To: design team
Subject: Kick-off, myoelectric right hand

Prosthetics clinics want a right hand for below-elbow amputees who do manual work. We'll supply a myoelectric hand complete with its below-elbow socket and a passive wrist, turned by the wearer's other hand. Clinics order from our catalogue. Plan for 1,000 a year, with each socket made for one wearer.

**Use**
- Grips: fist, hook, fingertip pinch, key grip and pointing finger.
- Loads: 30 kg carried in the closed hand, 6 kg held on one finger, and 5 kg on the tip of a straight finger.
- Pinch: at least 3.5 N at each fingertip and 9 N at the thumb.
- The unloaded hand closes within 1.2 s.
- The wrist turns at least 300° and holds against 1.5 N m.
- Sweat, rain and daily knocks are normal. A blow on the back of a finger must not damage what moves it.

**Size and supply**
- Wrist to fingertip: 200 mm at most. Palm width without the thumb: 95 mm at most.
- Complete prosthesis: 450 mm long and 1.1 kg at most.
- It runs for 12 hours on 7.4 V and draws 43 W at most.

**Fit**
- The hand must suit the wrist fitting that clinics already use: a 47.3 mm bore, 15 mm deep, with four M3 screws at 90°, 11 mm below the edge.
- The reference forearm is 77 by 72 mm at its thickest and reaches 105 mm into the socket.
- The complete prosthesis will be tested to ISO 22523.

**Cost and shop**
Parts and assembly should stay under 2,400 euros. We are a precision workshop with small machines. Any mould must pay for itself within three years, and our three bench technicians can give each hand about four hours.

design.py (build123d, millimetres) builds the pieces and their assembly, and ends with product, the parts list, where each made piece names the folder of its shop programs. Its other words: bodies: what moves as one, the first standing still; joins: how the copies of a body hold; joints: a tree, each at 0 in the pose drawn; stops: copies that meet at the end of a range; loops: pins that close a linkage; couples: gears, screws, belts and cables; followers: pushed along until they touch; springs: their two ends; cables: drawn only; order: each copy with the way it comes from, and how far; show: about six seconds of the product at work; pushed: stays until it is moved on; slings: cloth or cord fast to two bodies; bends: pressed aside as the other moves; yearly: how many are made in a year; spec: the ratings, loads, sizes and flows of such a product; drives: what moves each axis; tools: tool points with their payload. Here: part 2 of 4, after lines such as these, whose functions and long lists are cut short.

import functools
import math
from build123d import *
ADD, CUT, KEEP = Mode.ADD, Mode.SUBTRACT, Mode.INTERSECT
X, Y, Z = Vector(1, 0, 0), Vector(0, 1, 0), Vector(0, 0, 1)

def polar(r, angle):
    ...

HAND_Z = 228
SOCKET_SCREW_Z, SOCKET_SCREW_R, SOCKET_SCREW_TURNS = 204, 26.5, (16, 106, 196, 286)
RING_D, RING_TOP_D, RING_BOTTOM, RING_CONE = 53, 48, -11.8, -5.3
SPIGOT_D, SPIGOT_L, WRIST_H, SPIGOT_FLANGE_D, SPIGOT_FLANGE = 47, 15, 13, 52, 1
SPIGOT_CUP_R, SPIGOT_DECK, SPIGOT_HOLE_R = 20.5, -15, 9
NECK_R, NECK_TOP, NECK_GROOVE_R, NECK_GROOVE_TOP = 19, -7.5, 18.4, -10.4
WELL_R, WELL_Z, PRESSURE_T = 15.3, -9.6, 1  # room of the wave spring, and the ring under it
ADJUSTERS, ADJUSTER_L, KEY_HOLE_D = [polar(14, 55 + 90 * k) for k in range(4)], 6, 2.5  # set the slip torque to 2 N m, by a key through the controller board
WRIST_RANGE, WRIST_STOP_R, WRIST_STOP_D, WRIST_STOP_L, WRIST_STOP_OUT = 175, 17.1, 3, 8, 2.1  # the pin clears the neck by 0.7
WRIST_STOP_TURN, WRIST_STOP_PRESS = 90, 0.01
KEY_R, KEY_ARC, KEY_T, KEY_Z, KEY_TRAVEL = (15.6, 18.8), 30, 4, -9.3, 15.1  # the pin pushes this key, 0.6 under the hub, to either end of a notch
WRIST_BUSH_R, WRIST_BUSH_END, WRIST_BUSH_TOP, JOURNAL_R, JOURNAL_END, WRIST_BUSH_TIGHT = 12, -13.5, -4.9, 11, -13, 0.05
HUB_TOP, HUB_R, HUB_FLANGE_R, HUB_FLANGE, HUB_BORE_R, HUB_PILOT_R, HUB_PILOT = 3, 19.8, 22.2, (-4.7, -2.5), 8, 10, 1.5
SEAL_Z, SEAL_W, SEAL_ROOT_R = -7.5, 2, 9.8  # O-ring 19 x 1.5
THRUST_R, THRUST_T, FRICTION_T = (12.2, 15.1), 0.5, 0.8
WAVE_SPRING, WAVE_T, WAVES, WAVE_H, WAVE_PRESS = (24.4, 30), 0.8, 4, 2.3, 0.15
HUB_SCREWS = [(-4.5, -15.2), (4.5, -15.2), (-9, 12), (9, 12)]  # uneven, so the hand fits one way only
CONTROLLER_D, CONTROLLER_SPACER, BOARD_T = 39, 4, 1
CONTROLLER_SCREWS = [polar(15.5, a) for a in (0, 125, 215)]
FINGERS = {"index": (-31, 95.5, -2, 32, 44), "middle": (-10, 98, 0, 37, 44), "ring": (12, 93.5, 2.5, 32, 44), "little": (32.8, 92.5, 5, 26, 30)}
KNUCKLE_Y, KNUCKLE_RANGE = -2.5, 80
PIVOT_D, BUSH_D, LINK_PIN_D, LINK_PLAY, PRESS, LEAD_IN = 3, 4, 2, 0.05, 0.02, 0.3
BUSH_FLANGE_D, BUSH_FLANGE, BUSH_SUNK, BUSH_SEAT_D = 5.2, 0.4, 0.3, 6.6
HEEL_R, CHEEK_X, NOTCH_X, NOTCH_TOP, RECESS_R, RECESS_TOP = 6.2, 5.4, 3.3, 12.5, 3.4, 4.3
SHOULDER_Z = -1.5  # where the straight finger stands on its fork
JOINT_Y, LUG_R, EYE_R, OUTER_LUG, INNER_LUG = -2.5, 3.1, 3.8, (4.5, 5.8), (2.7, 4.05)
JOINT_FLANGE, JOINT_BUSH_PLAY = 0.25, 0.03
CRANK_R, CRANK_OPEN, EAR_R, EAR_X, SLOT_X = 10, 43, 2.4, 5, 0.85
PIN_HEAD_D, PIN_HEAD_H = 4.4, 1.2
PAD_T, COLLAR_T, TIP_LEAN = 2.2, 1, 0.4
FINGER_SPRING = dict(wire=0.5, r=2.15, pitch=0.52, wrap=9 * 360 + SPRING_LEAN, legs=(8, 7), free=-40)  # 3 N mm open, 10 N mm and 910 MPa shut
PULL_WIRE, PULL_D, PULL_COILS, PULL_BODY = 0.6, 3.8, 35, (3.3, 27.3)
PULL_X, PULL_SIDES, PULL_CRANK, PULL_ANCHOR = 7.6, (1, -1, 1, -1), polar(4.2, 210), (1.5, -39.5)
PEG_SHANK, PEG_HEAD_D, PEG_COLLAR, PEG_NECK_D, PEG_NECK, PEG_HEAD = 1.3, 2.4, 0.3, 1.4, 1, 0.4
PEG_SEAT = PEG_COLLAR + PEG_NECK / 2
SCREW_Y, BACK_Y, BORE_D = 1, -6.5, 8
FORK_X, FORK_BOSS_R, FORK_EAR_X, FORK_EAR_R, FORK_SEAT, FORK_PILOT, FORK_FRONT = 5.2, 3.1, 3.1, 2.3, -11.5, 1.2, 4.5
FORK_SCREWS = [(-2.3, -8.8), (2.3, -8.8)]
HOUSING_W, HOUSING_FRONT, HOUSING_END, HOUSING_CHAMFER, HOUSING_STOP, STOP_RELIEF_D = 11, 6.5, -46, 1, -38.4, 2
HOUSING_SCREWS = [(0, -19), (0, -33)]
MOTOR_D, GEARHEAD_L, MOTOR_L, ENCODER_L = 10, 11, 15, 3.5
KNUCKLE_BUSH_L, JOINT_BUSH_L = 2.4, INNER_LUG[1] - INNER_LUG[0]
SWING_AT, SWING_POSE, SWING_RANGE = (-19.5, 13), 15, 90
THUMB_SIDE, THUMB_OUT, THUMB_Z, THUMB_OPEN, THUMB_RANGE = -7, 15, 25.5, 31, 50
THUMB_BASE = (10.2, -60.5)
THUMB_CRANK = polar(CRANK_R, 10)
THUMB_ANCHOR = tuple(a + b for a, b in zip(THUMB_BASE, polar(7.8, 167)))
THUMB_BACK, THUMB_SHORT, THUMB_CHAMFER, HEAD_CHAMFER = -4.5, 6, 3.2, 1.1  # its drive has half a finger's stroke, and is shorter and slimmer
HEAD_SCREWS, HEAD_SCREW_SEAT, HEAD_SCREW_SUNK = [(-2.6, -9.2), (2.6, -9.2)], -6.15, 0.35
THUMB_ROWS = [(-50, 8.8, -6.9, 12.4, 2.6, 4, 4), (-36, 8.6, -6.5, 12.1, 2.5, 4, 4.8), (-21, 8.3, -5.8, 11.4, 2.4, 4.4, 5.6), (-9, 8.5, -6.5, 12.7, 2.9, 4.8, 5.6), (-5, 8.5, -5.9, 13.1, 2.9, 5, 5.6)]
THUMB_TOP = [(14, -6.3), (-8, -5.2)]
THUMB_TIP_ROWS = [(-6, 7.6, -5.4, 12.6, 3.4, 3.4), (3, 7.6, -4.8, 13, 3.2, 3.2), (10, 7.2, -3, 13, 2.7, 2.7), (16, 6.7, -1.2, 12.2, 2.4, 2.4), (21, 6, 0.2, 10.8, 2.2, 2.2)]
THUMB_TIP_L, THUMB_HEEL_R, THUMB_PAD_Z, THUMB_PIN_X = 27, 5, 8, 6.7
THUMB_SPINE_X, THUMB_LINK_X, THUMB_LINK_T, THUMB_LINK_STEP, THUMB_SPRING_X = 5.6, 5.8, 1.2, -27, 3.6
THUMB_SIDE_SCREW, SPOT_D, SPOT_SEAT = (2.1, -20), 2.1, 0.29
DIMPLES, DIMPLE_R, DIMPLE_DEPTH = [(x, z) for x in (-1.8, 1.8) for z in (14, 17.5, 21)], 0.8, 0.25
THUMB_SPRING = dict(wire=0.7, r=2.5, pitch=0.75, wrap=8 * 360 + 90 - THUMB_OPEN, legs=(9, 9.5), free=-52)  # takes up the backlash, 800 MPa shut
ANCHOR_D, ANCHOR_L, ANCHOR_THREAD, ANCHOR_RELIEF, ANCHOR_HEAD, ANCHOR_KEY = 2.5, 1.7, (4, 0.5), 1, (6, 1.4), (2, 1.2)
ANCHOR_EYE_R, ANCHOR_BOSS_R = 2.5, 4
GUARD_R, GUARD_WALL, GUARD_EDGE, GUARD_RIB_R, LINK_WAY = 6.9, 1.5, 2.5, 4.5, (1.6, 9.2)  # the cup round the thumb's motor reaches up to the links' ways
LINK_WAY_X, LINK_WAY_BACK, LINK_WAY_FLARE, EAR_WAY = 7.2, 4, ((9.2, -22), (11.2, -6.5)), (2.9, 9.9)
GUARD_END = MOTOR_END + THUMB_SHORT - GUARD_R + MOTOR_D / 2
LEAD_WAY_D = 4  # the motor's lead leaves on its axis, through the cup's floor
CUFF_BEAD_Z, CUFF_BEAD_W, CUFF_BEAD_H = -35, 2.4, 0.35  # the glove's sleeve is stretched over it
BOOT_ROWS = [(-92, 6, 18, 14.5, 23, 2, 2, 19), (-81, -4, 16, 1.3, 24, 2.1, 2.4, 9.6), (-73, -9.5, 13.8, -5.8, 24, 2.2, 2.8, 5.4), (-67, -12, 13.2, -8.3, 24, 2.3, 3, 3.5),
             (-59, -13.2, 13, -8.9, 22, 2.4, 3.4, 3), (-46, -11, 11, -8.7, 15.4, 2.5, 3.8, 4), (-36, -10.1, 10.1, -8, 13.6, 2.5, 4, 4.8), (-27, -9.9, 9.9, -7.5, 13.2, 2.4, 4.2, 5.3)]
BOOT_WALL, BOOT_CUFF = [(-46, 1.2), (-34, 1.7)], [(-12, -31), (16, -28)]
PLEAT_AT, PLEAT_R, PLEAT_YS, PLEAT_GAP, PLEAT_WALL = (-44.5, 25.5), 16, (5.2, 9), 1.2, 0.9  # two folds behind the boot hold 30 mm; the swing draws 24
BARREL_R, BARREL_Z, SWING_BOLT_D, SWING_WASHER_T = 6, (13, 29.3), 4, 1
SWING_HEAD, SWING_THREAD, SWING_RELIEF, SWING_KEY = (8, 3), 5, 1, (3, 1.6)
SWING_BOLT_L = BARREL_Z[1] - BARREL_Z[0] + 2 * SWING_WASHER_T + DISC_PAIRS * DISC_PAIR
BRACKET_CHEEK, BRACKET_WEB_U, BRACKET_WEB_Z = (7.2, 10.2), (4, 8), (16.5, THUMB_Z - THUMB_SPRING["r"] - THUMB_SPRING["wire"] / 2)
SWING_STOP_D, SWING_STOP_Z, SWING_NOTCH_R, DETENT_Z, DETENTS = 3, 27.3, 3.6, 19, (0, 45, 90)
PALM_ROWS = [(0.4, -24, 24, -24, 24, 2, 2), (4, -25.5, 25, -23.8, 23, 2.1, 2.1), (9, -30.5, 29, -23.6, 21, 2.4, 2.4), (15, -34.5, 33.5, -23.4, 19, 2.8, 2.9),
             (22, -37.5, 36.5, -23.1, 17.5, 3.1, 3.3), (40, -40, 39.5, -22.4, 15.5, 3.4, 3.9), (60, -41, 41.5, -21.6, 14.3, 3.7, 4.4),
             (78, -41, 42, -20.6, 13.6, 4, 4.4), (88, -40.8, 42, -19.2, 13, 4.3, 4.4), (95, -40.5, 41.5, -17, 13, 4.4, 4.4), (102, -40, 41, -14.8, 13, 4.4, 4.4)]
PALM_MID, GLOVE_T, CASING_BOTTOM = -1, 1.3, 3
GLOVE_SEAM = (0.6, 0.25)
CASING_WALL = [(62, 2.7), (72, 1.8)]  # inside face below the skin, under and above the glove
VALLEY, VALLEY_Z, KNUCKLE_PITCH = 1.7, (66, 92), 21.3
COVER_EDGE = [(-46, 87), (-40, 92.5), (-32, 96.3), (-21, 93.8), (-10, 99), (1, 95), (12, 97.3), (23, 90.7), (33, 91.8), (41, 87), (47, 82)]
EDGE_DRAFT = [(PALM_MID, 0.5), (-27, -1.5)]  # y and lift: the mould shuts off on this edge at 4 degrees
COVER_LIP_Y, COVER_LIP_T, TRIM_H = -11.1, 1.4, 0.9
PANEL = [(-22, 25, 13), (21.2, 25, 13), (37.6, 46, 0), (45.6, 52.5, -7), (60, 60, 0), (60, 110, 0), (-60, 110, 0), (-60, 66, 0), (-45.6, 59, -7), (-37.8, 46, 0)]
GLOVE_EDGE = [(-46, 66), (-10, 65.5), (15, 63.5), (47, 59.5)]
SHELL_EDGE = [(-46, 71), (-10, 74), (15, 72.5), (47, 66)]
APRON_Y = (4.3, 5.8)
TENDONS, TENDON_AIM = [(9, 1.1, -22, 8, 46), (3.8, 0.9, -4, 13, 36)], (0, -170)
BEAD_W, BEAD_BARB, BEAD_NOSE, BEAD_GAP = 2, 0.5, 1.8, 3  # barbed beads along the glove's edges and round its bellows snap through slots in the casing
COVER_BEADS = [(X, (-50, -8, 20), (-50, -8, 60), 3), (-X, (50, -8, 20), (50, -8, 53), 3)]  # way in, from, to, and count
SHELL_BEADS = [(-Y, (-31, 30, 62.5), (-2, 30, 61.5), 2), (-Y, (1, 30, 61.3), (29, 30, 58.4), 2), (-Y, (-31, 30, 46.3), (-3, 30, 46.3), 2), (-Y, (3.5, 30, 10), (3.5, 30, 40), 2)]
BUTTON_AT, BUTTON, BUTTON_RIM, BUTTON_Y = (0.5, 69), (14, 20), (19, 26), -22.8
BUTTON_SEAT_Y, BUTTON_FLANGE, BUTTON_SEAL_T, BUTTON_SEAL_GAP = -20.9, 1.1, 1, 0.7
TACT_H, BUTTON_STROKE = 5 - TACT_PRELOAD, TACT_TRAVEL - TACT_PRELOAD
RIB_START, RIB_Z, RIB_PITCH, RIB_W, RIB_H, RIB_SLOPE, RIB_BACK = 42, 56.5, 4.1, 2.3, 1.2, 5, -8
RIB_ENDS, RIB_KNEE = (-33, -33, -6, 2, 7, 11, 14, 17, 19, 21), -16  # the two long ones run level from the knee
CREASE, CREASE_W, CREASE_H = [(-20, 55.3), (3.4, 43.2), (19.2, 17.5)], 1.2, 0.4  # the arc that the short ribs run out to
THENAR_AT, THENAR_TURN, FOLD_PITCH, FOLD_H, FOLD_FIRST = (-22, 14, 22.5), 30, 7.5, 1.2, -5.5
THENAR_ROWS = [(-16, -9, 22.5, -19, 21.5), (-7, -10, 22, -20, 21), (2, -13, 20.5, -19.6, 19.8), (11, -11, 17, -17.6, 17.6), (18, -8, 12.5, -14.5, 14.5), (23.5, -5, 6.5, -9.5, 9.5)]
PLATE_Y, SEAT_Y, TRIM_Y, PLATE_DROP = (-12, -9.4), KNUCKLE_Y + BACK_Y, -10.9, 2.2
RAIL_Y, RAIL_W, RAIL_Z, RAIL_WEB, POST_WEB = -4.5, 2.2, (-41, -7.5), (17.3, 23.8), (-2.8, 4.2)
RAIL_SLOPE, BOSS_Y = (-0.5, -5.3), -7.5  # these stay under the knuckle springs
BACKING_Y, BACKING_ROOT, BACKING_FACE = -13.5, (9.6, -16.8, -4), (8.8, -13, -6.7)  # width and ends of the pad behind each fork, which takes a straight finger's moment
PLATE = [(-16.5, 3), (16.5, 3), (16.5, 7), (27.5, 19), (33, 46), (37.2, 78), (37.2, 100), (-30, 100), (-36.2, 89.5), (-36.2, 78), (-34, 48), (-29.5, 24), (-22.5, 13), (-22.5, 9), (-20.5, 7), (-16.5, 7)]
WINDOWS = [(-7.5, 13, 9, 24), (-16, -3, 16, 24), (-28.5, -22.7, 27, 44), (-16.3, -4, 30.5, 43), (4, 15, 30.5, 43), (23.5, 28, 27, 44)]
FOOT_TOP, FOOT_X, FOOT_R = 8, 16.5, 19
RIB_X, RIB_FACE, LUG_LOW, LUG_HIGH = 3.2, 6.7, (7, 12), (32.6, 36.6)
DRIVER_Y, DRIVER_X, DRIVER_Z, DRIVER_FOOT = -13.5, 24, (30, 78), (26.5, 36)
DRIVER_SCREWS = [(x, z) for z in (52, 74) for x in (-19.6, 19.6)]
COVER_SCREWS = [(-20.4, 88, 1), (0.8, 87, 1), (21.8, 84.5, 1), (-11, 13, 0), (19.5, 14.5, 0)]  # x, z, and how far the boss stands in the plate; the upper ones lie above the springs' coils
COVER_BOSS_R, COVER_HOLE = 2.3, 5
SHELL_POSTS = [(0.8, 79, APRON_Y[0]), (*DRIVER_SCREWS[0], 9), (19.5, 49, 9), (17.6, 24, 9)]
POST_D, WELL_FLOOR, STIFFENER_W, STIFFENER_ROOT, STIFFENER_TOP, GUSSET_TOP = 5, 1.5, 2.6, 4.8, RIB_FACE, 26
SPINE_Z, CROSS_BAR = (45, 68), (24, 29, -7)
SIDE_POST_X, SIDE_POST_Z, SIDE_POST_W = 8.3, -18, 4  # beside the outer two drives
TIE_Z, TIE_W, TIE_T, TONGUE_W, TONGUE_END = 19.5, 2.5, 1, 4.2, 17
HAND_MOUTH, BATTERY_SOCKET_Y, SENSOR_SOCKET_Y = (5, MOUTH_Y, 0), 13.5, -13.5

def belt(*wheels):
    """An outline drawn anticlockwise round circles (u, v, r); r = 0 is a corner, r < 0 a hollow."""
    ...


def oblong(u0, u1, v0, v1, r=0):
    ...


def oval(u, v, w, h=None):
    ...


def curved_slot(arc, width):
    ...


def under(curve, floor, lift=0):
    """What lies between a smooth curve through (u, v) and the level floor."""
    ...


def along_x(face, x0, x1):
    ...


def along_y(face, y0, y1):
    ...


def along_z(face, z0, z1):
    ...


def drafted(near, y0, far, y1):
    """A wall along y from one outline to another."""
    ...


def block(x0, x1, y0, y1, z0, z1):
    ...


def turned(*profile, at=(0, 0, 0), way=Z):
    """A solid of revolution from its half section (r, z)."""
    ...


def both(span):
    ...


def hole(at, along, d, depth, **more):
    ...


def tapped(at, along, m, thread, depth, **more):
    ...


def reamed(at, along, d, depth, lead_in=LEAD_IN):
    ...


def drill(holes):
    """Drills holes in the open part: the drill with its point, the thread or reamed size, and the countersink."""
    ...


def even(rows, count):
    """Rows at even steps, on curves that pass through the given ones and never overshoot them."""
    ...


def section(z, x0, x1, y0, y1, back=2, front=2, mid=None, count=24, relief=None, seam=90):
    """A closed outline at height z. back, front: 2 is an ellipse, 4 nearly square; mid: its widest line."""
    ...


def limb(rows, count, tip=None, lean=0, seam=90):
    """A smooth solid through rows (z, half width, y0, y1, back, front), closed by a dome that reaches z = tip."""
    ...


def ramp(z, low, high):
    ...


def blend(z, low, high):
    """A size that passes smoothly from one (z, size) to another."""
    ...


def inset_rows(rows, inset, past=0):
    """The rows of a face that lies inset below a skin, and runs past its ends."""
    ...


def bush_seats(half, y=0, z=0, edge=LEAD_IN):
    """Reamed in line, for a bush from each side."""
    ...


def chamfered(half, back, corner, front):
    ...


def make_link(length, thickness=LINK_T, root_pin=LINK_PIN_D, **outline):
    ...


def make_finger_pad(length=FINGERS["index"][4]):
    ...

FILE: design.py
def make_short_finger_pad():
    return make_finger_pad(FINGERS["little"][4])


def spring_path(wire, r, pitch, wrap, legs, free):
    """A torsion spring's centre line about x: the first leg comes up along z on the back of the pin."""
    height = pitch * wrap / 360
    coil = Plane((height / 2, 0, 0), x_dir=-Y, z_dir=-X) * Edge.make_helix(pitch, height, r)
    return [Edge.make_line(coil @ 0 - Z * legs[0], coil @ 0), coil, Edge.make_line(coil @ 1, coil @ 1 + Vector(0, *polar(legs[1], 90 - wrap)))]


def make_spring(sizes):
    (first, coil, last), turns = spring_path(**sizes), round(sizes["wrap"] / 180)
    with BuildPart() as spring:
        with BuildSketch(Plane(first @ 0, z_dir=first % 0)):
            Circle(sizes["wire"] / 2)
        sweep(path=Wire([first, *(coil.trim(k / turns, (k + 1) / turns) for k in range(turns)), last]), is_frenet=True)
    return spring.part


def make_finger_spring():
    return make_spring(FINGER_SPRING)


PULL_L = math.dist(PULL_ANCHOR, PULL_CRANK)


def make_knuckle_spring():
    r, (low, high) = (PULL_D - PULL_WIRE) / 2, PULL_BODY
    slack = r - (PULL_WIRE + PEG_NECK_D) / 2
    with BuildPart() as spring:
        add(turned((r - PULL_WIRE / 2, low), (PULL_D / 2, low), (PULL_D / 2, high), (r - PULL_WIRE / 2, high)))
        for eye, shank in ((Plane((0, 0, slack), X, -Y), low - slack), (Plane((0, 0, PULL_L - slack), -Y, X), PULL_L - slack - high)):
            hook = eye * Wire([Edge.make_line((r, shank + 0.5), (r, 0)), Edge.make_three_point_arc((r, 0), (0, -r), polar(r, 130))])
            add(Solid.sweep(Plane(hook @ 0, z_dir=hook % 0) * oval(0, 0, PULL_WIRE - 0.02), hook))
    return spring.part


def peg_profile():
    r, head, neck, top = LINK_PIN_D / 2 + 0.01, PEG_HEAD_D / 2, PEG_NECK_D / 2, PEG_COLLAR + PEG_NECK
    return [(r - 0.15, -PEG_SHANK), (r, 0.25 - PEG_SHANK), (r, 0), (head, 0), (head, PEG_COLLAR), (neck, PEG_COLLAR), (neck, top), (head, top), (head, top + PEG_HEAD)]


def make_spring_peg():
    profile = peg_profile()
    with BuildPart() as peg:
        add(turned((0, profile[0][1]), *profile, (0, profile[-1][1])))
    return peg.part


def bush_profile(length, flange=BUSH_FLANGE, seat=BUSH_D, tight=0.03):
    """It goes in up to its flange, which is the joint's thrust face."""
    r, outside, rim = PIVOT_D / 2 + 0.025, (seat + tight) / 2, BUSH_FLANGE_D / 2
    return [(r, 0), (outside - 0.15, 0), (outside, 0.3), (outside, length), *[(rim, length), (rim, length + flange)] * bool(flange), (r, length + flange)]


def make_knuckle_bush():
    with BuildPart() as bush:
        add(turned(*bush_profile(KNUCKLE_BUSH_L)))
    return bush.part


def joint_bush_profile():
    """A slip fit with retaining compound leaves the cast eye free of hoop stress; 50 N sideways on the fingertip give 60 MPa in it, 140 at the bore."""
    return bush_profile(JOINT_BUSH_L, JOINT_FLANGE, tight=-JOINT_BUSH_PLAY)


def make_joint_bush():
    with BuildPart() as bush:
        add(turned(*joint_bush_profile()))
    return bush.part


PIN_THREAD, PIN_HOLE = 4.6, 5.5


def pin_profile(half):
    r, head = PIVOT_D / 2 - 0.01, PIN_HEAD_D / 2
    return [(r - 0.2, -2 * half), (r, -2 * half + 0.2), (r, 0), (head, 0), (head, PIN_HEAD_H - 0.6), (head - 0.6, PIN_HEAD_H)]


def make_joint_pin(half=OUTER_LUG[1]):
    with BuildPart() as pin:
        add(turned((0, -2 * half), *pin_profile(half), (0, PIN_HEAD_H)))
        drill([tapped((0, 0, -2 * half), Z, 2, PIN_THREAD, PIN_HOLE)])
    return pin.part


def make_thumb_pin():
    return make_joint_pin(THUMB_PIN_X)


# ---------------------------------------------------------------- thumb

THUMB_BODY_HOLES = [*bush_seats(THUMB_SPINE_X, *THUMB_BASE),
                    *[hole((x, HEAD_SCREW_SEAT - HEAD_SCREW_SUNK, z), Y, 2.2, 3, countersink=3.9 + 2 * HEAD_SCREW_SUNK) for x, z in HEAD_SCREWS],
                    *[tapped((side * THUMB_ROWS[2][1], *THUMB_SIDE_SCREW), -side * X, 2, 3.9, 4.8) for side in (1, -1)]]


THUMB_PLAY = 0.3  # round the drive, in the cast pocket
THUMB_ROOM, THUMB_FLOOR = HOUSING_W / 2 + THUMB_PLAY, SCREW_Y + MOTOR_D / 2 + THUMB_PLAY


def thumb_upper_rooms():
    """Open toward the tip: the drive's bed, the motor's cup, the head's seat, and the ways of the two links, of the slider's ear and of the motor's lead."""
    room, floor, ledge, (low, high), (ear, reach) = THUMB_ROOM, THUMB_FLOOR, HOUSING_END + THUMB_SHORT, LINK_WAY_FLARE, EAR_WAY
    cup = oval(0, SCREW_Y, 2 * (GUARD_R - GUARD_WALL)) & oblong(-room, room, BACK_Y, LINK_WAY[0])
    links = belt((LINK_WAY_BACK, THUMB_LINK_STEP - 3), (low[0], THUMB_LINK_STEP - 3), low, high, (high[0], 20), (LINK_WAY_BACK, 20))
    return [along_z(chamfered(room, THUMB_BACK, THUMB_CHAMFER, HOUSING_FRONT + THUMB_PLAY), ledge, 20), along_z(cup.face(), GUARD_END + GUARD_WALL, 0),
            block(-room, room, LINK_WAY[0], floor, GUARD_END + GUARD_WALL, 0), along_z(chamfered(FORK_X + THUMB_PLAY, THUMB_BACK, HEAD_CHAMFER, 0), FORK_SEAT - THUMB_PLAY, 20),
            along_x(links, -LINK_WAY_X, LINK_WAY_X), block(-ear, ear, SCREW_Y, reach, HOUSING_STOP + THUMB_SHORT - 1, 20),
            along_z(oval(0, SCREW_Y, LEAD_WAY_D), GUARD_END - 1, 0)]


def thumb_lower_rooms():
    """Open toward the root: the links' ways, and the seat of the spring's leg."""
    (y, z), ledge = THUMB_BASE, THUMB_SPRING["r"] + THUMB_SPRING["wire"] / 2
    return [*[block(*span, *LINK_WAY, -100, THUMB_LINK_STEP) for span in both((THUMB_SPINE_X, LINK_WAY_X))], block(-THUMB_SPRING_X, THUMB_SPRING_X, y - ledge, 15, -100, z + 9.6)]


def motor_guard():
    """The ball of the hand: a ribbed half cup, 0.4 clear of the motor. 100 N on its end give 70 MPa, and bend it by 0.05."""
    top, back, eye = THUMB_ROWS[0][0] + 1, THUMB_ROWS[0][2], THUMB_BASE[0] - math.dist(THUMB_BASE, THUMB_ANCHOR) - ANCHOR_EYE_R - THUMB_PLAY
    rib = [(Plane.XY.offset(z) * oval(0, y + GUARD_RIB_R + 0.2, 2 * GUARD_RIB_R)).outer_wire() for y, z in ((back, top), (SCREW_Y - GUARD_R, GUARD_END + GUARD_EDGE + 0.5))]
    with BuildPart() as guard:
        add(turned((0, GUARD_END), (GUARD_R - GUARD_EDGE, GUARD_END + GUARD_EDGE, GUARD_EDGE), (GUARD_R, top), (0, top), at=(0, SCREW_Y, 0)))
        add(Solid.make_loft(rib, ruled=True))
        add(block(-9, 9, LINK_WAY[0], 20, -90, 0), mode=CUT)
        add(along_x(oblong(eye, 9, THUMB_BASE[1] - 6, THUMB_BASE[1] + 8.5, 2), -9, 9), mode=CUT)  # the links' eyes swing here
    return guard.part


def thumb_body_outside():
    (y, z), low = THUMB_BASE, THUMB_ROWS[0][0]
    _, w, y0, y1, *fullness = level(THUMB_ROWS, CUFF_BEAD_Z)
    bead = [section(CUFF_BEAD_Z + k * CUFF_BEAD_W / 2, -w - h, w + h, y0 - h, y1 + h, *fullness, seam=270) for k, h in ((-1.5, -0.3), (-0.4, CUFF_BEAD_H), (0.6, CUFF_BEAD_H), (1, -0.3))]
    with BuildPart() as body:
        add(limb(THUMB_ROWS, 14))
        add(along_x(belt((-8, low), (14, low), *THUMB_TOP), -10, 10), mode=KEEP)
        add(along_x(belt((y, z, 3.3), (12, low + 1), (THUMB_FLOOR, low + 1), (THUMB_FLOOR, z)), -THUMB_SPINE_X, THUMB_SPINE_X))
        add(Solid.make_loft(bead, ruled=True))
        add(motor_guard())
    return body.part


def make_thumb_body():
    with BuildPart() as body:
        add(thumb_body_outside())
        for room in thumb_upper_rooms() + thumb_lower_rooms():
            add(room, mode=CUT)
        drill(THUMB_BODY_HOLES)
    return body.part


@functools.cache
def thumb_skin():
    return limb(THUMB_TIP_ROWS, 20, THUMB_TIP_L, -0.1)


@functools.cache
def thumb_core():
    rows = [(z, w - 1.8, y0 + 1.4, y1 - PAD_T, *n) for z, w, y0, y1, *n in THUMB_TIP_ROWS[1:]]
    return limb([(THUMB_PAD_Z - 2, *rows[0][1:]), *rows[1:]], 16, THUMB_TIP_L - 2.2, -0.1)


def thumb_pad_room():
    return along_x(belt((7, THUMB_PAD_Z + 3.6, 3.6), (15, THUMB_PAD_Z - 1), (15, 30), (4.2, 30)), -9, 9)


THUMB_TIP_HOLES = [reamed((THUMB_PIN_X, 0, 0), -X, PIVOT_D, 15), reamed((THUMB_SPINE_X, *THUMB_CRANK), -X, LINK_PIN_D - PRESS, 13)]


def thumb_fork_room():
    """Takes the drive's head and its link."""
    return (along_x(belt((0, 0, 3.5), (-9, -3), (-9, -25), (6.4, -25), (6.4, 1)), -CHEEK_X, CHEEK_X)
            + along_x(belt((*THUMB_CRANK, 2.7), (5, 0), (5, -25), (16, -25), (16, THUMB_CRANK[1] + 2.7)), -SLOT_X, SLOT_X))


def thumb_heel():
    return along_x(belt((0, 0, THUMB_HEEL_R), (*THUMB_CRANK, 3), (15, 6), (15, 30), (-7, 30), (-7, 4)), -9, 9)


def thumb_tip_blank():
    with BuildPart() as tip:
        add(thumb_skin())
        add(thumb_heel(), mode=KEEP)
        add(thumb_pad_room(), mode=CUT)
        add(thumb_core())
        add(thumb_fork_room(), mode=CUT)
        for span in both((THUMB_SPINE_X, 9)):
            add(along_x(belt((*THUMB_CRANK, 3.1), (5, -9), (16, -9), (16, THUMB_CRANK[1] + 3.1)), *span), mode=CUT)
        for span in both((THUMB_PIN_X, 9)):
            add(along_x(oval(0, 0, PIN_HEAD_D + 0.8), *span), mode=CUT)
    return tip.part


def make_thumb_tip():
    with BuildPart() as tip:
        add(thumb_tip_blank())
        drill(THUMB_TIP_HOLES)
    return tip.part


def dimples():
    spots = [thumb_skin().find_intersection_points(Axis((x, 20, z), -Y))[0] for x, z in DIMPLES]
    return [Pos(point + normal * (DIMPLE_R - DIMPLE_DEPTH)) * Rot(0, 0, -90) * Solid.make_sphere(DIMPLE_R) for point, normal in spots]


def make_thumb_pad():
    with BuildPart() as pad:
        add(thumb_skin())
        add(thumb_pad_room(), mode=KEEP)
        add(thumb_core(), mode=CUT)
        add(dimples(), mode=CUT)
    return pad.part


THUMB_LINK_L = math.dist(THUMB_ANCHOR, THUMB_CRANK)
THUMB_LINK = dict(eye=2.1, width=3, root_eye=ANCHOR_EYE_R, root_pin=ANCHOR_D)


def make_thumb_link():
    return make_link(THUMB_LINK_L, THUMB_LINK_T, **THUMB_LINK)


def thumb_bush_profile():
    """Its collar keeps the thumb in the middle of the bracket, beside the link."""
    return bush_profile(THUMB_SPINE_X - THUMB_SPRING_X, BRACKET_CHEEK[0] - 0.1 - THUMB_SPINE_X)


def make_thumb_bush():
    with BuildPart() as bush:
        add(turned(*thumb_bush_profile()))
    return bush.part


ANCHOR_GRIP = BRACKET_CHEEK[1] - BRACKET_CHEEK[0]


def anchor_pin_profile(stock=0):
    (d, pitch), (head, height), tip = ANCHOR_THREAD, ANCHOR_HEAD, -ANCHOR_GRIP - ANCHOR_L
    r, root = ANCHOR_D / 2 + stock, d / 2 - 0.7 * pitch
    return [(r - 0.15, tip), (r, tip + 0.15), (r, -ANCHOR_GRIP), (root, -ANCHOR_GRIP), (d / 2, 0.2 - ANCHOR_GRIP), (d / 2, -ANCHOR_RELIEF), (root, -ANCHOR_RELIEF), (root, 0),
            (head / 2, 0), (head / 2, height - 0.6), (head / 2 - 0.6, height)]


def key_hole(top, key):
    """The start hole of a hexagon socket."""
    return hole((0, 0, top), -Z, key[0], key[1] + 0.2)


def make_thumb_anchor_pin():
    """A dog-point screw, tightened to 0.9 N m: its head takes the link's overhang. 50 N on the thumb's pad are 263 N on it, 40 MPa in the cheek and 140 in its hardened point."""
    profile = anchor_pin_profile()
    with BuildPart() as pin:
        add(turned((0, profile[0][1]), *profile, (0, ANCHOR_HEAD[1])))
        drill([key_hole(ANCHOR_HEAD[1], ANCHOR_KEY)])
        with BuildSketch(Plane.XY.offset(ANCHOR_HEAD[1])):
            RegularPolygon(ANCHOR_KEY[0] / 2 + 0.02, 6, major_radius=False)
        extrude(amount=-ANCHOR_KEY[1], mode=CUT)
    return pin.part


def make_thumb_spring():
    return make_spring(THUMB_SPRING)


THUMB_ON_BRACKET = Pos(THUMB_SIDE, -THUMB_OUT, THUMB_Z) * Rot(THUMB_OPEN, 0, 0) * Pos(0, -THUMB_BASE[0], -THUMB_BASE[1])
BRACKET_ANCHOR = tuple((THUMB_ON_BRACKET * Pos(0, *THUMB_ANCHOR)).position)[1:]
BRACKET_HOLES = [reamed((0, 0, BARREL_Z[1]), -Z, SWING_BOLT_D + 0.05, 18, 0.6), reamed((THUMB_SIDE - BRACKET_CHEEK[1], -THUMB_OUT, THUMB_Z), X, PIVOT_D - PRESS, 22),
                 *[hole((THUMB_SIDE + side * BRACKET_CHEEK[1], *BRACKET_ANCHOR), -side * X, ANCHOR_THREAD[0] - ANCHOR_THREAD[1], ANCHOR_GRIP + 3,
                        tap=ANCHOR_THREAD[0], pitch=ANCHOR_THREAD[1], tap_depth=ANCHOR_GRIP + 1.5) for side in (1, -1)],
                 *[hole((*polar(BARREL_R, SWING_POSE + a), DETENT_Z), (*polar(-1, SWING_POSE + a), 0), 1, 0.6, countersink=2.1) for a in DETENTS]]


def thumb_bracket_blank(stock=0):
    low, top = BRACKET_WEB_Z
    pin = SWING_STOP_D / 2
    ends = [Rot(0, 0, SWING_POSE + a) * Pos(0, side * pin) for a, side in ((0, -1), (SWING_RANGE, 1))]
    with BuildPart() as bracket:
        add(along_z(oval(0, 0, 2 * BARREL_R), BARREL_Z[0] - stock, BARREL_Z[1] + stock))
        add(along_z(belt((THUMB_SIDE - BRACKET_CHEEK[1], -BRACKET_WEB_U[1]), (THUMB_SIDE + BRACKET_CHEEK[1], -BRACKET_WEB_U[1]), (THUMB_SIDE + BRACKET_CHEEK[1], 0),
                         (-4, 0), (THUMB_SIDE - BRACKET_CHEEK[1], -BRACKET_WEB_U[0])), low, top))
        for span in both(BRACKET_CHEEK):
            add(along_x(belt((*BRACKET_ANCHOR, ANCHOR_BOSS_R), (-BRACKET_WEB_U[1], low), (-BRACKET_WEB_U[0], low), (-BRACKET_WEB_U[0], 25.4), (-THUMB_OUT, THUMB_Z, 3.5)),
                        *(THUMB_SIDE + x for x in span)))
        corners = [ends[0] * Pos(2, 0), ends[0] * Pos(12, 0), ends[1] * Pos(12, 0), ends[1] * Pos(2, 0)]
        with BuildSketch(Plane.XY.offset(SWING_STOP_Z - pin - 0.4)):  # the stop pin's arc
            add(belt(*[tuple(c.position)[:2] for c in corners]))
            Circle(SWING_NOTCH_R, mode=CUT)
        extrude(amount=5, mode=CUT)
    return bracket.part


def make_thumb_bracket():
    with BuildPart() as bracket:
        add(thumb_bracket_blank())
        drill(BRACKET_HOLES)
    return bracket.part


def make_washer(bore, outside, thickness):
    with BuildPart() as washer:
        with BuildSketch():
            Circle(outside / 2)
            Circle(bore / 2, mode=CUT)
        extrude(amount=thickness)
    return washer.part


def make_swing_washer():
    """Its square tail lies against the frame's rib, so that only the bracket slips on it; fitted dry, the two hold 1 N m."""
    tail = RIB_FACE + 0.15 - SWING_AT[1]
    with BuildPart() as washer:
        with BuildSketch():
            add(belt((0, 0, BARREL_R), (-RIB_X, tail), (RIB_X, tail)))
            Circle(SWING_BOLT_D / 2 + 0.1, mode=CUT)
        extrude(amount=SWING_WASHER_T)
    return washer.part


def swing_bolt_profile():
    r, head, top, end = SWING_BOLT_D / 2, SWING_HEAD[0] / 2, SWING_HEAD[1], -SWING_BOLT_L
    return [(1.1, end - SWING_THREAD), (1.5, end - SWING_THREAD + 0.4), (1.5, end - SWING_RELIEF), (1.15, end - SWING_RELIEF), (1.15, end), (r - 0.1, end), (r, end + 0.4),
            (r, 0), (head - 0.3, 0), (head, 0.3), (head, top)]


SWING_KEY_HOLE = key_hole(SWING_HEAD[1], SWING_KEY)


def make_swing_bolt():
    """The disc springs are stacked on it, and follow it through the upper lug, in which its head then stands."""
    profile = swing_bolt_profile()
    with BuildPart() as bolt:
        add(turned((0, profile[0][1]), *profile, (0, SWING_HEAD[1])))
        drill([SWING_KEY_HOLE])
        with BuildSketch(Plane.XY.offset(SWING_HEAD[1])):
            RegularPolygon(SWING_KEY[0] / 2 + 0.02, 6, major_radius=False)
        extrude(amount=-SWING_KEY[1], mode=CUT)
    return bolt.part


def boot_wall(z):
    return blend(z, *BOOT_WALL)


@functools.cache
def boot_skin(inset=0, past=0):
    return Solid.make_loft([section(*row) for row in inset_rows(even(BOOT_ROWS, 22), inset, past)])


def boot_cuff():
    (back, low), (front, high) = BOOT_CUFF
    return along_x(belt((back, low), (front, high), (front, 0), (back, 0)), -13, 13)


# ---------------------------------------------------------------- palm

KNUCKLES = [Pos(x, KNUCKLE_Y, z) * Rot(0, splay, 0) for x, z, splay, *_ in FINGERS.values()]
BRACKET_PLACE = Pos(*SWING_AT, 0) * Rot(0, 0, -90 - SWING_POSE)
THUMB_PLACE = BRACKET_PLACE * THUMB_ON_BRACKET


def on_plate(place, x, z):
    return tuple((place * Pos(x, 0, z)).position)[::2]


LANE_W, LANE = HOUSING_W + 0.1, (HOUSING_END - 1, SHOULDER_Z)
OUTER_LANES = [(KNUCKLES[0], -1), (KNUCKLES[-1], 1)]
APRON_SCREWS = [on_plate(place, side * (LANE_W / 2 + SIDE_POST_X) / 2, SIDE_POST_Z) for place, side in OUTER_LANES]


def valleys(x, z):
    """The hollows between the knuckles."""
    return VALLEY * ramp(z, *VALLEY_Z) * (1 - math.cos(2 * math.pi * (x - FINGERS["middle"][0]) / KNUCKLE_PITCH)) / 2


def tendons(x, z):
    """The back of the hand: its hollows, and the ridges between them."""
    rise, (aim_x, aim_z) = 0, TENDON_AIM
    for root, top, *_ in FINGERS.values():
        off = abs(x - root - (aim_x - root) * (top - z) / (top - aim_z))
        for half, height, start, peak, end in TENDONS:
            rise += height * (1 - ramp(off, 0, half)) * ramp(top - z, start, peak) * (1 - ramp(top - z, peak, end))
    return valleys(x, z) - rise


def casing_wall(z):
    return blend(z, *CASING_WALL)

@functools.cache
def palm_skin(inset=0, past=0, relief=valleys, points=52):
    """The palm's outside, or a face that lies inset below it and runs past its ends."""
    return Solid.make_loft([section(*row, PALM_MID, points, relief) for row in inset_rows(even(PALM_ROWS, 23), inset, past)])


def bead_runs(runs, profile, past=0):
    """Lofts a profile (across, inward) along the casing's face, in lengths with a bridge between them."""
    solids = []
    for way, start, end, count in runs:
        run = Vector(end) - Vector(start)
        ahead, pitch = run.normalized(), (run.length + BEAD_GAP) / count
        for k in range(count):
            sights = [Vector(start) + ahead * (k * pitch - past + (pitch - BEAD_GAP + 2 * past) * i / 3) for i in range(4)]
            spots = [palm_skin(GLOVE_T).find_intersection_points(Axis(sight, way))[0][0] for sight in sights]
            solids.append(Solid.make_loft([(Plane(spot, x_dir=way.cross(ahead), z_dir=ahead) * profile).outer_wire() for spot in spots]))
    return solids


def beads():
    neck, wall = BEAD_W / 2, CASING_WALL[0][1] - GLOVE_T + 0.2
    side = [(neck, -GLOVE_T / 2), (neck, wall), (neck + BEAD_BARB, wall), (neck + BEAD_BARB, wall + 0.4), (neck - 0.3, wall + BEAD_NOSE)]
    return bead_runs(COVER_BEADS + SHELL_BEADS, belt(*side, *[(-u, v) for u, v in side[::-1]]))


def bead_slots(runs):
    neck, deep = BEAD_W / 2, CASING_WALL[0][1]
    return bead_runs(runs, belt((-neck - 0.1, -0.5), (neck + 0.1, -0.5), (neck, deep), (-neck, deep)), 0.2)


def back_y(x, z):
    """How far back the skin lies at a place on the cover."""
    _, x0, x1, y0, _, n, _ = min(even(PALM_ROWS, 200), key=lambda row: abs(row[0] - z))
    rise = (1 - abs((2 * x - x0 - x1) / (x1 - x0)) ** n) ** (1 / n)
    return PALM_MID + (y0 - PALM_MID) * rise + valleys(x, z) * rise * rise


def panel_region():
    """Where the back cover stands flush with the glove."""
    outline = lambda f: belt(*[(f * x, 90 + f * (z - 90), f * r) for x, z, r in PANEL])
    return drafted(outline(1.01), PALM_MID, outline(0.99), -40)


def band_region():
    """Where the palm shell does."""
    return along_y(under(GLOVE_EDGE, 110), PALM_MID, 40)


def under_knuckles(floor, lift=0):
    (near, high), (far, low) = EDGE_DRAFT
    return drafted(under(COVER_EDGE, floor, high + lift), near, under(COVER_EDGE, floor + 0.7, low + lift), far)


def cover_outside():
    (bx, bz), (w, h) = BUTTON_AT, BUTTON_RIM
    with BuildPart() as outside:
        add(palm_skin(relief=tendons, points=132) & panel_region())
        add(palm_skin(GLOVE_T))
        add(under_knuckles(CASING_BOTTOM), mode=KEEP)
        add(drafted(oval(bx, bz, w - 1.4, h - 1.4), BUTTON_Y, oval(bx, bz, w + 5, h + 5), BUTTON_Y + 4.5))
    return outside.part


def cover_room():
    (bx, bz), (w, h) = BUTTON_AT, BUTTON
    with BuildPart() as room:
        add(palm_skin(casing_wall, 0.3, tendons, 100))
        add(drafted(under(COVER_EDGE, 110, -COVER_LIP_T), COVER_LIP_Y, under(COVER_EDGE, 110, -COVER_LIP_T - 1.5), -27), mode=CUT)
        add(drafted(oval(bx, bz, w + 4.4, h + 4.4), BUTTON_SEAT_Y, oval(bx, bz, w + 4.8, h + 4.8), -16))  # seat of the button's flange
        for x, z, sunk in COVER_SCREWS:
            face = dict(at=(x, PLATE_Y[0] + sunk, z), way=-Y)
            add(turned((0, 0), (COVER_BOSS_R, 0), (COVER_BOSS_R + 0.2, 11), (0, 11), **face), mode=CUT)
            add(turned((0, -1), (0.9, -1), (0.85, COVER_HOLE), (0, COVER_HOLE), **face))
    return room.part


def button_window():
    (bx, bz), (w, h) = BUTTON_AT, BUTTON
    return drafted(oval(bx, bz, w + 0.4, h + 0.4), -19, oval(bx, bz, w + 0.6, h + 0.6), -25)


def make_back_cover():
    with BuildPart() as cover:
        add(cover_outside())
        add(cover_room(), mode=CUT)
        add([button_window(), *bead_slots(COVER_BEADS)], mode=CUT)
    return cover.part


BUTTON_FACE, BUTTON_BACK = BUTTON_Y - 0.2, BUTTON_SEAT_Y + BUTTON_SEAL_GAP + BUTTON_FLANGE


def button_hollow():
    w, h = BUTTON
    return drafted(oval(0, 0, w - 2.6, h - 2.6), BUTTON_BACK, oval(0, 0, w - 3, h - 3), BUTTON_FACE + 1.5)


def make_button():
    (w, h), top, seat = BUTTON, BUTTON_FACE, BUTTON_BACK - BUTTON_FLANGE
    with BuildPart() as button:
        add(drafted(oval(0, 0, w + 3.6, h + 3.6), BUTTON_BACK, oval(0, 0, w + 3.5, h + 3.5), seat))
        add(drafted(oval(0, 0, w, h), seat, oval(0, 0, w - 0.1, h - 0.1), top + 0.5))
        add(drafted(oval(0, 0, w - 0.1, h - 0.1), top + 0.5, oval(0, 0, w - 2.4, h - 2.4), top))
        add(button_hollow(), mode=CUT)
        add(turned((0, top + 1), (1.1, top + 1), (1, SWITCH_TOP), (0, SWITCH_TOP), way=Y))
    return button.part


SWITCH_TOP = DRIVER_Y - BOARD_T - TACT_H


def make_button_seal():
    w, h = BUTTON
    with BuildPart() as seal:
        with BuildSketch():
            Ellipse(w / 2 + 2, h / 2 + 2)
            Ellipse(w / 2, h / 2, mode=CUT)
        extrude(amount=BUTTON_SEAL_T)
    return seal.part


def apron_recess(wall=0):
    """The step in the palm shell that the fingers fold into."""
    return drafted(under(SHELL_EDGE, 110, -wall), APRON_Y[1] - wall, under(SHELL_EDGE, 110, -wall - 0.4), 20)


def shell_top():
    tops = [(x - 1, z + FORK_SEAT) for x, z, *_ in FINGERS.values()]
    edge = [(-46, tops[0][1] - 2), *tops, (47, tops[-1][1] - 4)]
    return drafted(under(edge, CASING_BOTTOM, 1), PALM_MID, under(edge, CASING_BOTTOM + 0.7, -2), 27)


def shell_outside():
    with BuildPart() as outside:
        add(palm_skin() & band_region())
        add(palm_skin(GLOVE_T))
        add(shell_top(), mode=KEEP)
        add(apron_recess(), mode=CUT)
    return outside.part


def shell_room():
    with BuildPart() as room:
        add(palm_skin(casing_wall, 0.3))
        add(apron_recess(APRON_Y[1] - APRON_Y[0]), mode=CUT)
        for x, z, y in SHELL_POSTS[1:]:
            add(turned((0, 0), (3.5, 0), (3.8, 12), (0, 12), at=(x, y, z), way=Y), mode=CUT)
    return room.part


def slider_ways():
    """The sliders run on under the step."""
    way = lambda w: oblong(-w, w, HOUSING_STOP - 0.5, 0)
    return [place * drafted(way(4.05), 0, way(3.35), 11) for place in KNUCKLES]


def thumb_opening():
    x, z = SWING_AT[0] + 1.5, THENAR_AT[2]
    outline = lambda r: belt((x, z + 3, r), (x - 30, z + r), (x - 30, z - 9 - r), (x, z - 8, r))
    return drafted(outline(16.9), PALM_MID - 1, outline(18.7), 30)


def shell_openings():
    return [thumb_opening(), *bead_slots(SHELL_BEADS),
            *[along_y(oval(x, z, 1.8), APRON_Y[0] - 1, 20) for x, z in APRON_SCREWS],
            *[turned((0, -1), (1.1, -1), (1.1, WELL_FLOOR), (2.3, WELL_FLOOR), (2.5, 14), (0, 14), at=(x, y, z), way=Y) for x, z, y in SHELL_POSTS]]


def make_palm_shell():
    with BuildPart() as shell:
        add(shell_outside())
        add(shell_room(), mode=CUT)
        for opening in slider_ways() + shell_openings():
            add(opening, mode=CUT)
    return shell.part


@functools.cache
def bellows(inset=0):
    """The ball of the thumb: oval folds, stacked toward the thumb's root."""
    rows, sections = even(THENAR_ROWS, 37), []
    for k, (h, e0, e1, v0, v1) in enumerate(rows[:len(rows) - 2 * bool(inset)]):
        grow = FOLD_H * math.cos(2 * math.pi * (h - FOLD_FIRST) / FOLD_PITCH) * ramp(h, -14, -8) * (1 - ramp(h, 19, 23)) - inset * (1.25 + 0.3 * ramp(h, 8, 20))
        sections.append(section(h + 0.3 * bool(inset) * (k == 0), e0 - 0.3 * grow + 0.7 * inset, e1 + grow, v0 - 0.3 * grow + 0.8 * inset, v1 + 0.3 * grow - 0.8 * inset, count=16))
    return Plane(THENAR_AT, x_dir=polar(1, THENAR_TURN), z_dir=polar(1, 90 + THENAR_TURN)) * Solid.make_loft(sections)


def pleats(wall=0):
    (x, z), half = PLEAT_AT, PLEAT_GAP / 2 + wall
    return [turned((0, -half), (PLEAT_R - PLEAT_GAP / 2, 0, half), (0, half), at=(x, y, z), way=Y) for y in PLEAT_YS]


def grip_rib(height, end):
    r, place, inner = RIB_W / 2, Pos(RIB_START, 0, height) * Rot(0, RIB_SLOPE, 0), max(end, RIB_KNEE) - RIB_START
    with BuildPart() as bar:
        add(place * along_y(belt((inner, 0, r), (8, 0, r)), 0, 30))
        add(place * block(-12, 7, RIB_BACK, 0, -r, r))
        if end < RIB_KNEE:
            x, z = on_plate(place, inner, 0)
            add(along_y(belt((end, z, r), (x, z, r)), 0, 30))
    return bar.solid()


def glove_outside():
    bars = [grip_rib(RIB_Z - k * RIB_PITCH, end) for k, end in enumerate(RIB_ENDS)]
    with BuildPart() as outside:
        add(palm_skin())
        add(palm_skin(-RIB_H) & Compound(bars))
        add(palm_skin(-CREASE_H) & along_y(curved_slot(Edge.make_three_point_arc(*CREASE), CREASE_W), 0, 30))
        width, height = GLOVE_SEAM
        add(along_x(belt(*[(back_y(0, z) - height, z) for z in (14, 9, 4, 0.8)], *[(back_y(0, z) + 0.5, z) for z in (0.8, 14)]), -width / 2, width / 2))  # the mould's seam
        add([panel_region(), band_region()], mode=CUT)
        add(beads())
        add(bellows())
        add(THUMB_PLACE * (boot_skin() - boot_cuff()))
        add(pleats(), mode=CUT)
    return outside.part


def glove_room():
    with BuildPart() as room:
        add(palm_skin(GLOVE_T, 0.3))
        add(bellows(GLOVE_T))
        add(THUMB_PLACE * boot_skin(boot_wall, 0.3))
        add(pleats(PLEAT_WALL) + beads(), mode=CUT)
    return room.part


def make_glove():
    """Palm, bellows and the thumb's boot are one moulding, of 30 Shore A."""
    with BuildPart() as glove:
        add(glove_outside())
        add(glove_room(), mode=CUT)
    return glove.part


UNIT_SCREWS = [on_plate(place, *at) for place in KNUCKLES for at in HOUSING_SCREWS]
KNUCKLE_SCREWS = [on_plate(place, *at) for place in KNUCKLES for at in FORK_SCREWS]
PULL_ANCHORS, ANCHOR_TOP = [on_plate(place, side * PULL_X, PULL_ANCHOR[1]) for place, side in zip(KNUCKLES, PULL_SIDES)], KNUCKLE_Y + PULL_ANCHOR[0] - PEG_SEAT
FRAME_HOLES = [*[hole((x, PLATE_Y[0], z), Y, 2.2, 4, countersink=3.9) for x, z in UNIT_SCREWS],
               *[hole((x, BACKING_Y, z), Y, 2.2, 5.5, countersink=3.9) for x, z in KNUCKLE_SCREWS],
               *[hole((x, PLATE_Y[0] + sunk, z), Y, 2.4, 4) for x, z, sunk in COVER_SCREWS],
               *[tapped((x, DRIVER_Y, z), Y, 2, 5.2, 6.2) for x, z in DRIVER_SCREWS],
               *[tapped((x, y, z), -Y, 2, 4.2, 5.2) for x, z, y in SHELL_POSTS],
               *[tapped((x, APRON_Y[0], z), -Y, 1.6, 4.2, 5.2) for x, z in APRON_SCREWS],
               *[reamed((x, ANCHOR_TOP, z), -Y, LINK_PIN_D - PRESS, 2.2, 0) for x, z in PULL_ANCHORS],
               *[hole((x, y, HUB_TOP), Z, 3.2, FOOT_TOP - HUB_TOP + 1) for x, y in HUB_SCREWS],
               tapped((*SWING_AT, LUG_LOW[0]), Z, 3, 6.6, 7.6), reamed((*SWING_AT, LUG_HIGH[1]), -Z, SWING_HEAD[0] + 0.05, 5.5),
               reamed((SWING_AT[0], RIB_FACE, SWING_STOP_Z), -Y, SWING_STOP_D - PRESS, 8.6), tapped((SWING_AT[0], RIB_FACE, DETENT_Z), -Y, 4, 10.5, 20)]
FOOT_BORE_D, FOOT_BORE_TOP = 2 * HUB_PILOT_R + 0.05, FOOT_TOP + 1.5


def frame_blank(stock=0):
    (x, y), wall = SWING_AT, LANE_W / 2 - stock
    plate = (belt(*PLATE) & under(COVER_EDGE, 0, -PLATE_DROP)).face()
    backing = lambda width, low, high: oblong(-width / 2, width / 2, low, high, 2)
    with BuildPart() as frame:
        add(along_y(plate, *PLATE_Y))
        add(along_y(under(COVER_EDGE, 86, TRIM_H), TRIM_Y, PLATE_Y[1]) & block(-36.2, 37.2, -20, 0, 0, 110))  # its edge shows above the cover
        for place, side in zip(KNUCKLES, PULL_SIDES):
            add((place * block(-LANE_W / 2, LANE_W / 2, BACK_Y - 1, BACK_Y + stock, *LANE)) & along_y(plate, -20, 0))
            rail = belt((BACK_Y - 1, RAIL_Z[0]), *zip(RAIL_SLOPE, RAIL_Z), (BACK_Y - 1, RAIL_Z[1]))  # rails locate the drive and stiffen the plate under the knuckle
            add(place * along_x(rail, side * wall, side * (LANE_W / 2 + RAIL_W)))
            add(place * drafted(backing(*BACKING_ROOT), PLATE_Y[0] - KNUCKLE_Y, backing(*BACKING_FACE), BACKING_Y - KNUCKLE_Y))
        for place, span in zip(KNUCKLES[1:3], both((wall, LANE_W / 2 + RAIL_W))):
            add(place * block(*span, BACK_Y - 1, RAIL_Y - KNUCKLE_Y, *RAIL_Z))
        for place, side in OUTER_LANES:
            back, top = PLATE_Y[0] - KNUCKLE_Y, APRON_Y[0] - KNUCKLE_Y
            post = belt(*[(side * u, v) for u, v in ((wall - 1, back), (SIDE_POST_X - 1.8, back), (SIDE_POST_X, -3), (SIDE_POST_X, top), (wall, top), (wall, BACK_Y), (wall - 1, BACK_Y))][::side])
            add(place * along_z(post, SIDE_POST_Z - SIDE_POST_W / 2, SIDE_POST_Z + SIDE_POST_W / 2))
        for window in WINDOWS:
            add(along_y(oblong(*window, 2), -20, 0), mode=CUT)
        add(along_y(oblong(HAND_MOUTH[0] - TONGUE_W / 2, HAND_MOUTH[0] + TONGUE_W / 2, TONGUE_END, CROSS_BAR[1], 1), *PLATE_Y))  # the hand lead is tied to it
        add(along_z(belt((-FOOT_X, PLATE_Y[0]), (-6, -FOOT_R + 1.5, 1.5), (6, -FOOT_R + 1.5, 1.5), (FOOT_X, PLATE_Y[0]), (FOOT_X, 9), (9, 14, 2.5), (-9, 14, 2.5), (-FOOT_X, 9)), HUB_TOP - stock, FOOT_TOP))
        add(block(x - RIB_X, x + RIB_X, PLATE_Y[1], RIB_FACE, LUG_LOW[0], LUG_HIGH[1]))
        add(along_z(belt((x, y, 6), (x - RIB_X, 5), (x - RIB_X, PLATE_Y[1]), (x + 6, PLATE_Y[1])), *LUG_LOW))
        add(along_z(belt((x, y, 6), (x - RIB_X, 5), (x + RIB_X, 5)), *LUG_HIGH))
        for root, width, post in (((x, LUG_HIGH[1]), STIFFENER_W, 1), (SHELL_POSTS[3][:2], STIFFENER_W, 2), ((FOOT_X - 2.5, FOOT_TOP - 1), STIFFENER_ROOT, 3)):  # ribs carry the load's moment to the foot
            add(along_y(belt((*root, width / 2), (*SHELL_POSTS[post][:2], STIFFENER_W / 2)), PLATE_Y[1], STIFFENER_TOP))
        add(along_y(belt((x, LUG_LOW[0]), (x + 6, LUG_LOW[0]), (x + 6, LUG_LOW[1]), (x + RIB_X, GUSSET_TOP)), PLATE_Y[1], STIFFENER_TOP))
        for post, left, right in ((SHELL_POSTS[1], *PULL_ANCHORS[:2]), (SHELL_POSTS[2], *PULL_ANCHORS[2:])):  # the springs' anchors join them to the rails
            add(along_y(belt((*post[:2], 2), (*right, 2), (*left, 2)), PLATE_Y[1], ANCHOR_TOP))
        (px, pz, top), (low, high, bar) = SHELL_POSTS[0], CROSS_BAR
        add(block(x, SHELL_POSTS[3][0], PLATE_Y[1], bar, low, high))
        spine = belt((PLATE_Y[1], low), (bar, low), *[(STIFFENER_TOP, z) for z in SPINE_Z], (top - 0.5, SPINE_Z[1] + 2), (top - 0.5, pz), (PLATE_Y[1], pz))
        add(along_x(spine, px - STIFFENER_W / 2, px + STIFFENER_W / 2))
        add(block(*POST_WEB, PLATE_Y[1], RAIL_Y, FINGERS["ring"][1] + RAIL_Z[0], pz + POST_D / 2 + 0.5))
        for span in both(RAIL_WEB):  # webs tie the upper bosses to the rails
            add(block(*span, PLATE_Y[1], BOSS_Y, DRIVER_SCREWS[-1][1] - POST_D / 2, DRIVER_SCREWS[-1][1] + POST_D / 2))
        for px, pz, top in SHELL_POSTS:
            add(along_y(oval(px, pz, POST_D), PLATE_Y[1], top))
        for px, pz in DRIVER_SCREWS:
            add(along_y(oval(px, pz, 4.4), DRIVER_Y, BOSS_Y))
        for px, pz, sunk in COVER_SCREWS:
            if sunk:
                add(along_y(oval(px, pz, 2 * COVER_BOSS_R), PLATE_Y[1], PLATE_Y[1] + sunk))
                add(along_y(oval(px, pz, 2 * COVER_BOSS_R + 0.8), PLATE_Y[0], PLATE_Y[0] + sunk), mode=CUT)
    return frame.part


def make_palm_frame():
    with BuildPart() as frame:
        add(frame_blank())
        add(along_z(oval(0, 0, FOOT_BORE_D), HUB_TOP, FOOT_BORE_TOP), mode=CUT)
        drill(FRAME_HOLES)
    return frame.part


def driver_outline():
    """The board lies on the frame's back; its y is the hand's z."""
    (z0, z1), x, (foot, step), cut = DRIVER_Z, DRIVER_X, DRIVER_FOOT, 0.8
    right = [(foot - cut, z0), (foot, z0 + cut), (foot, step), (x, step + foot - x), (x, z1 - cut), (x - cut, z1)]
    return right + [(-u, v) for u, v in right[::-1]]


def make_driver_board():
    with BuildPart() as board:
        with BuildSketch():
            add(belt(*driver_outline()))
            with Locations(*DRIVER_SCREWS):
                Circle(1.1, mode=CUT)
        extrude(amount=BOARD_T)
    return board.part


# ---------------------------------------------------------------- wrist

def radial(r, turn, z):
    """A place on a round face, and the way in."""
    return (*polar(r, turn), z), (*polar(-1, turn), 0)


SPIGOT_END, SPIGOT_SHOULDER = -WRIST_H - SPIGOT_L, -WRIST_H
SPIGOT_TURNS = [a - 90 for a in SOCKET_SCREW_TURNS]
SPIGOT_HOLES = [*[tapped(*radial(SPIGOT_D / 2, a, SOCKET_SCREW_Z - HAND_Z), 3, 4.8, 6) for a in SPIGOT_TURNS],
                *[tapped((x, y, SPIGOT_DECK), Z, 2, 3.7, 4.4) for x, y in CONTROLLER_SCREWS],
                *[tapped((x, y, SPIGOT_DECK), Z, 2.5, WELL_Z - SPIGOT_DECK + 1, WELL_Z - SPIGOT_DECK + 2) for x, y in ADJUSTERS]]
NOTCH_ARC = KEY_ARC + 2 * KEY_TRAVEL
WAVE_Z = HUB_FLANGE[0] - THRUST_T - WAVE_H


def wedge(arc):
    """A sector across from the stop pin."""
    return belt((0, 0), *[polar(-RING_D / 2, WRIST_STOP_TURN + side * arc / 2) for side in (-1, 1)])


def spigot_outside():
    r, flange, top = SPIGOT_D / 2, SPIGOT_FLANGE_D / 2, SPIGOT_SHOULDER + SPIGOT_FLANGE
    return [(r - 0.8, SPIGOT_END), (r, SPIGOT_END + 0.8), (r, SPIGOT_SHOULDER), (flange, SPIGOT_SHOULDER), (flange, top), (NECK_GROOVE_R, top), (NECK_GROOVE_R, NECK_GROOVE_TOP),
            (NECK_R, NECK_GROOVE_TOP), (NECK_R, NECK_TOP)]


def spigot_inside():
    return [(WELL_R, NECK_TOP), (WELL_R, WELL_Z), (WRIST_BUSH_R + 0.4, WELL_Z), (WRIST_BUSH_R, WELL_Z - 0.4), (WRIST_BUSH_R, WRIST_BUSH_END), (SPIGOT_HOLE_R, WRIST_BUSH_END), (SPIGOT_HOLE_R, SPIGOT_DECK),
            (SPIGOT_CUP_R, SPIGOT_DECK), (SPIGOT_CUP_R, SPIGOT_END + 0.4), (SPIGOT_CUP_R + 0.4, SPIGOT_END)]


def make_wrist_spigot():
    with BuildPart() as spigot:
        add(turned(*spigot_outside(), *spigot_inside()))
        add(along_z(wedge(NOTCH_ARC), KEY_Z, 0), mode=CUT)
        drill(SPIGOT_HOLES)
    return spigot.part


def make_wrist_stop_key():
    with BuildPart() as key:
        with BuildSketch():
            Circle(KEY_R[1])
            Circle(KEY_R[0], mode=CUT)
            add(wedge(KEY_ARC), mode=KEEP)
        extrude(amount=KEY_T)
    return key.part


HUB_HOLES = [*[tapped((x, y, HUB_TOP), -Z, 3, 5.2, 6.2) for x, y in HUB_SCREWS],
             reamed((*polar(WRIST_STOP_R, WRIST_STOP_TURN), HUB_FLANGE[0]), Z, WRIST_STOP_D - WRIST_STOP_PRESS, WRIST_STOP_L - WRIST_STOP_OUT - 0.15)]  # the pin bottoms in the drill's cone


def hub_outside():
    r, (low, high), pilot = JOURNAL_R - 0.04, HUB_FLANGE, HUB_PILOT_R - 0.01
    return [(r - 0.4, JOURNAL_END), (r, JOURNAL_END + 0.7), (r, SEAL_Z - SEAL_W / 2), (SEAL_ROOT_R, SEAL_Z - SEAL_W / 2), (SEAL_ROOT_R, SEAL_Z + SEAL_W / 2), (r, SEAL_Z + SEAL_W / 2),
            (r, low), (HUB_FLANGE_R, low), (HUB_FLANGE_R, high), (HUB_R, high), (HUB_R, HUB_TOP - 0.4), (HUB_R - 0.4, HUB_TOP), (pilot, HUB_TOP),
            (pilot, HUB_TOP + HUB_PILOT - 0.4), (pilot - 0.4, HUB_TOP + HUB_PILOT)]


def make_wrist_hub():
    with BuildPart() as hub:
        add(turned(*hub_outside(), (HUB_BORE_R, HUB_TOP + HUB_PILOT), (HUB_BORE_R, JOURNAL_END)))
        drill(HUB_HOLES)
    return hub.part


def wrist_bush_profile():
    """The bore closes by the press; the bush is shut in between the spigot's floor and the hub's flange."""
    r, bore = WRIST_BUSH_R + WRIST_BUSH_TIGHT - 0.005, JOURNAL_R + WRIST_BUSH_TIGHT
    return [(bore, WRIST_BUSH_END), (r - 0.3, WRIST_BUSH_END), (r, WRIST_BUSH_END + 0.6), (r, WRIST_BUSH_TOP), (bore + 0.4, WRIST_BUSH_TOP), (bore, WRIST_BUSH_TOP - 0.8)]


def make_wrist_bush():
    with BuildPart() as bush:
        add(turned(*wrist_bush_profile()))
    return bush.part


def ring_outside():
    r = RING_D / 2
    return [(r - 0.4, RING_BOTTOM), (r, RING_BOTTOM + 0.4), (r, RING_CONE), (RING_TOP_D / 2, 0)]
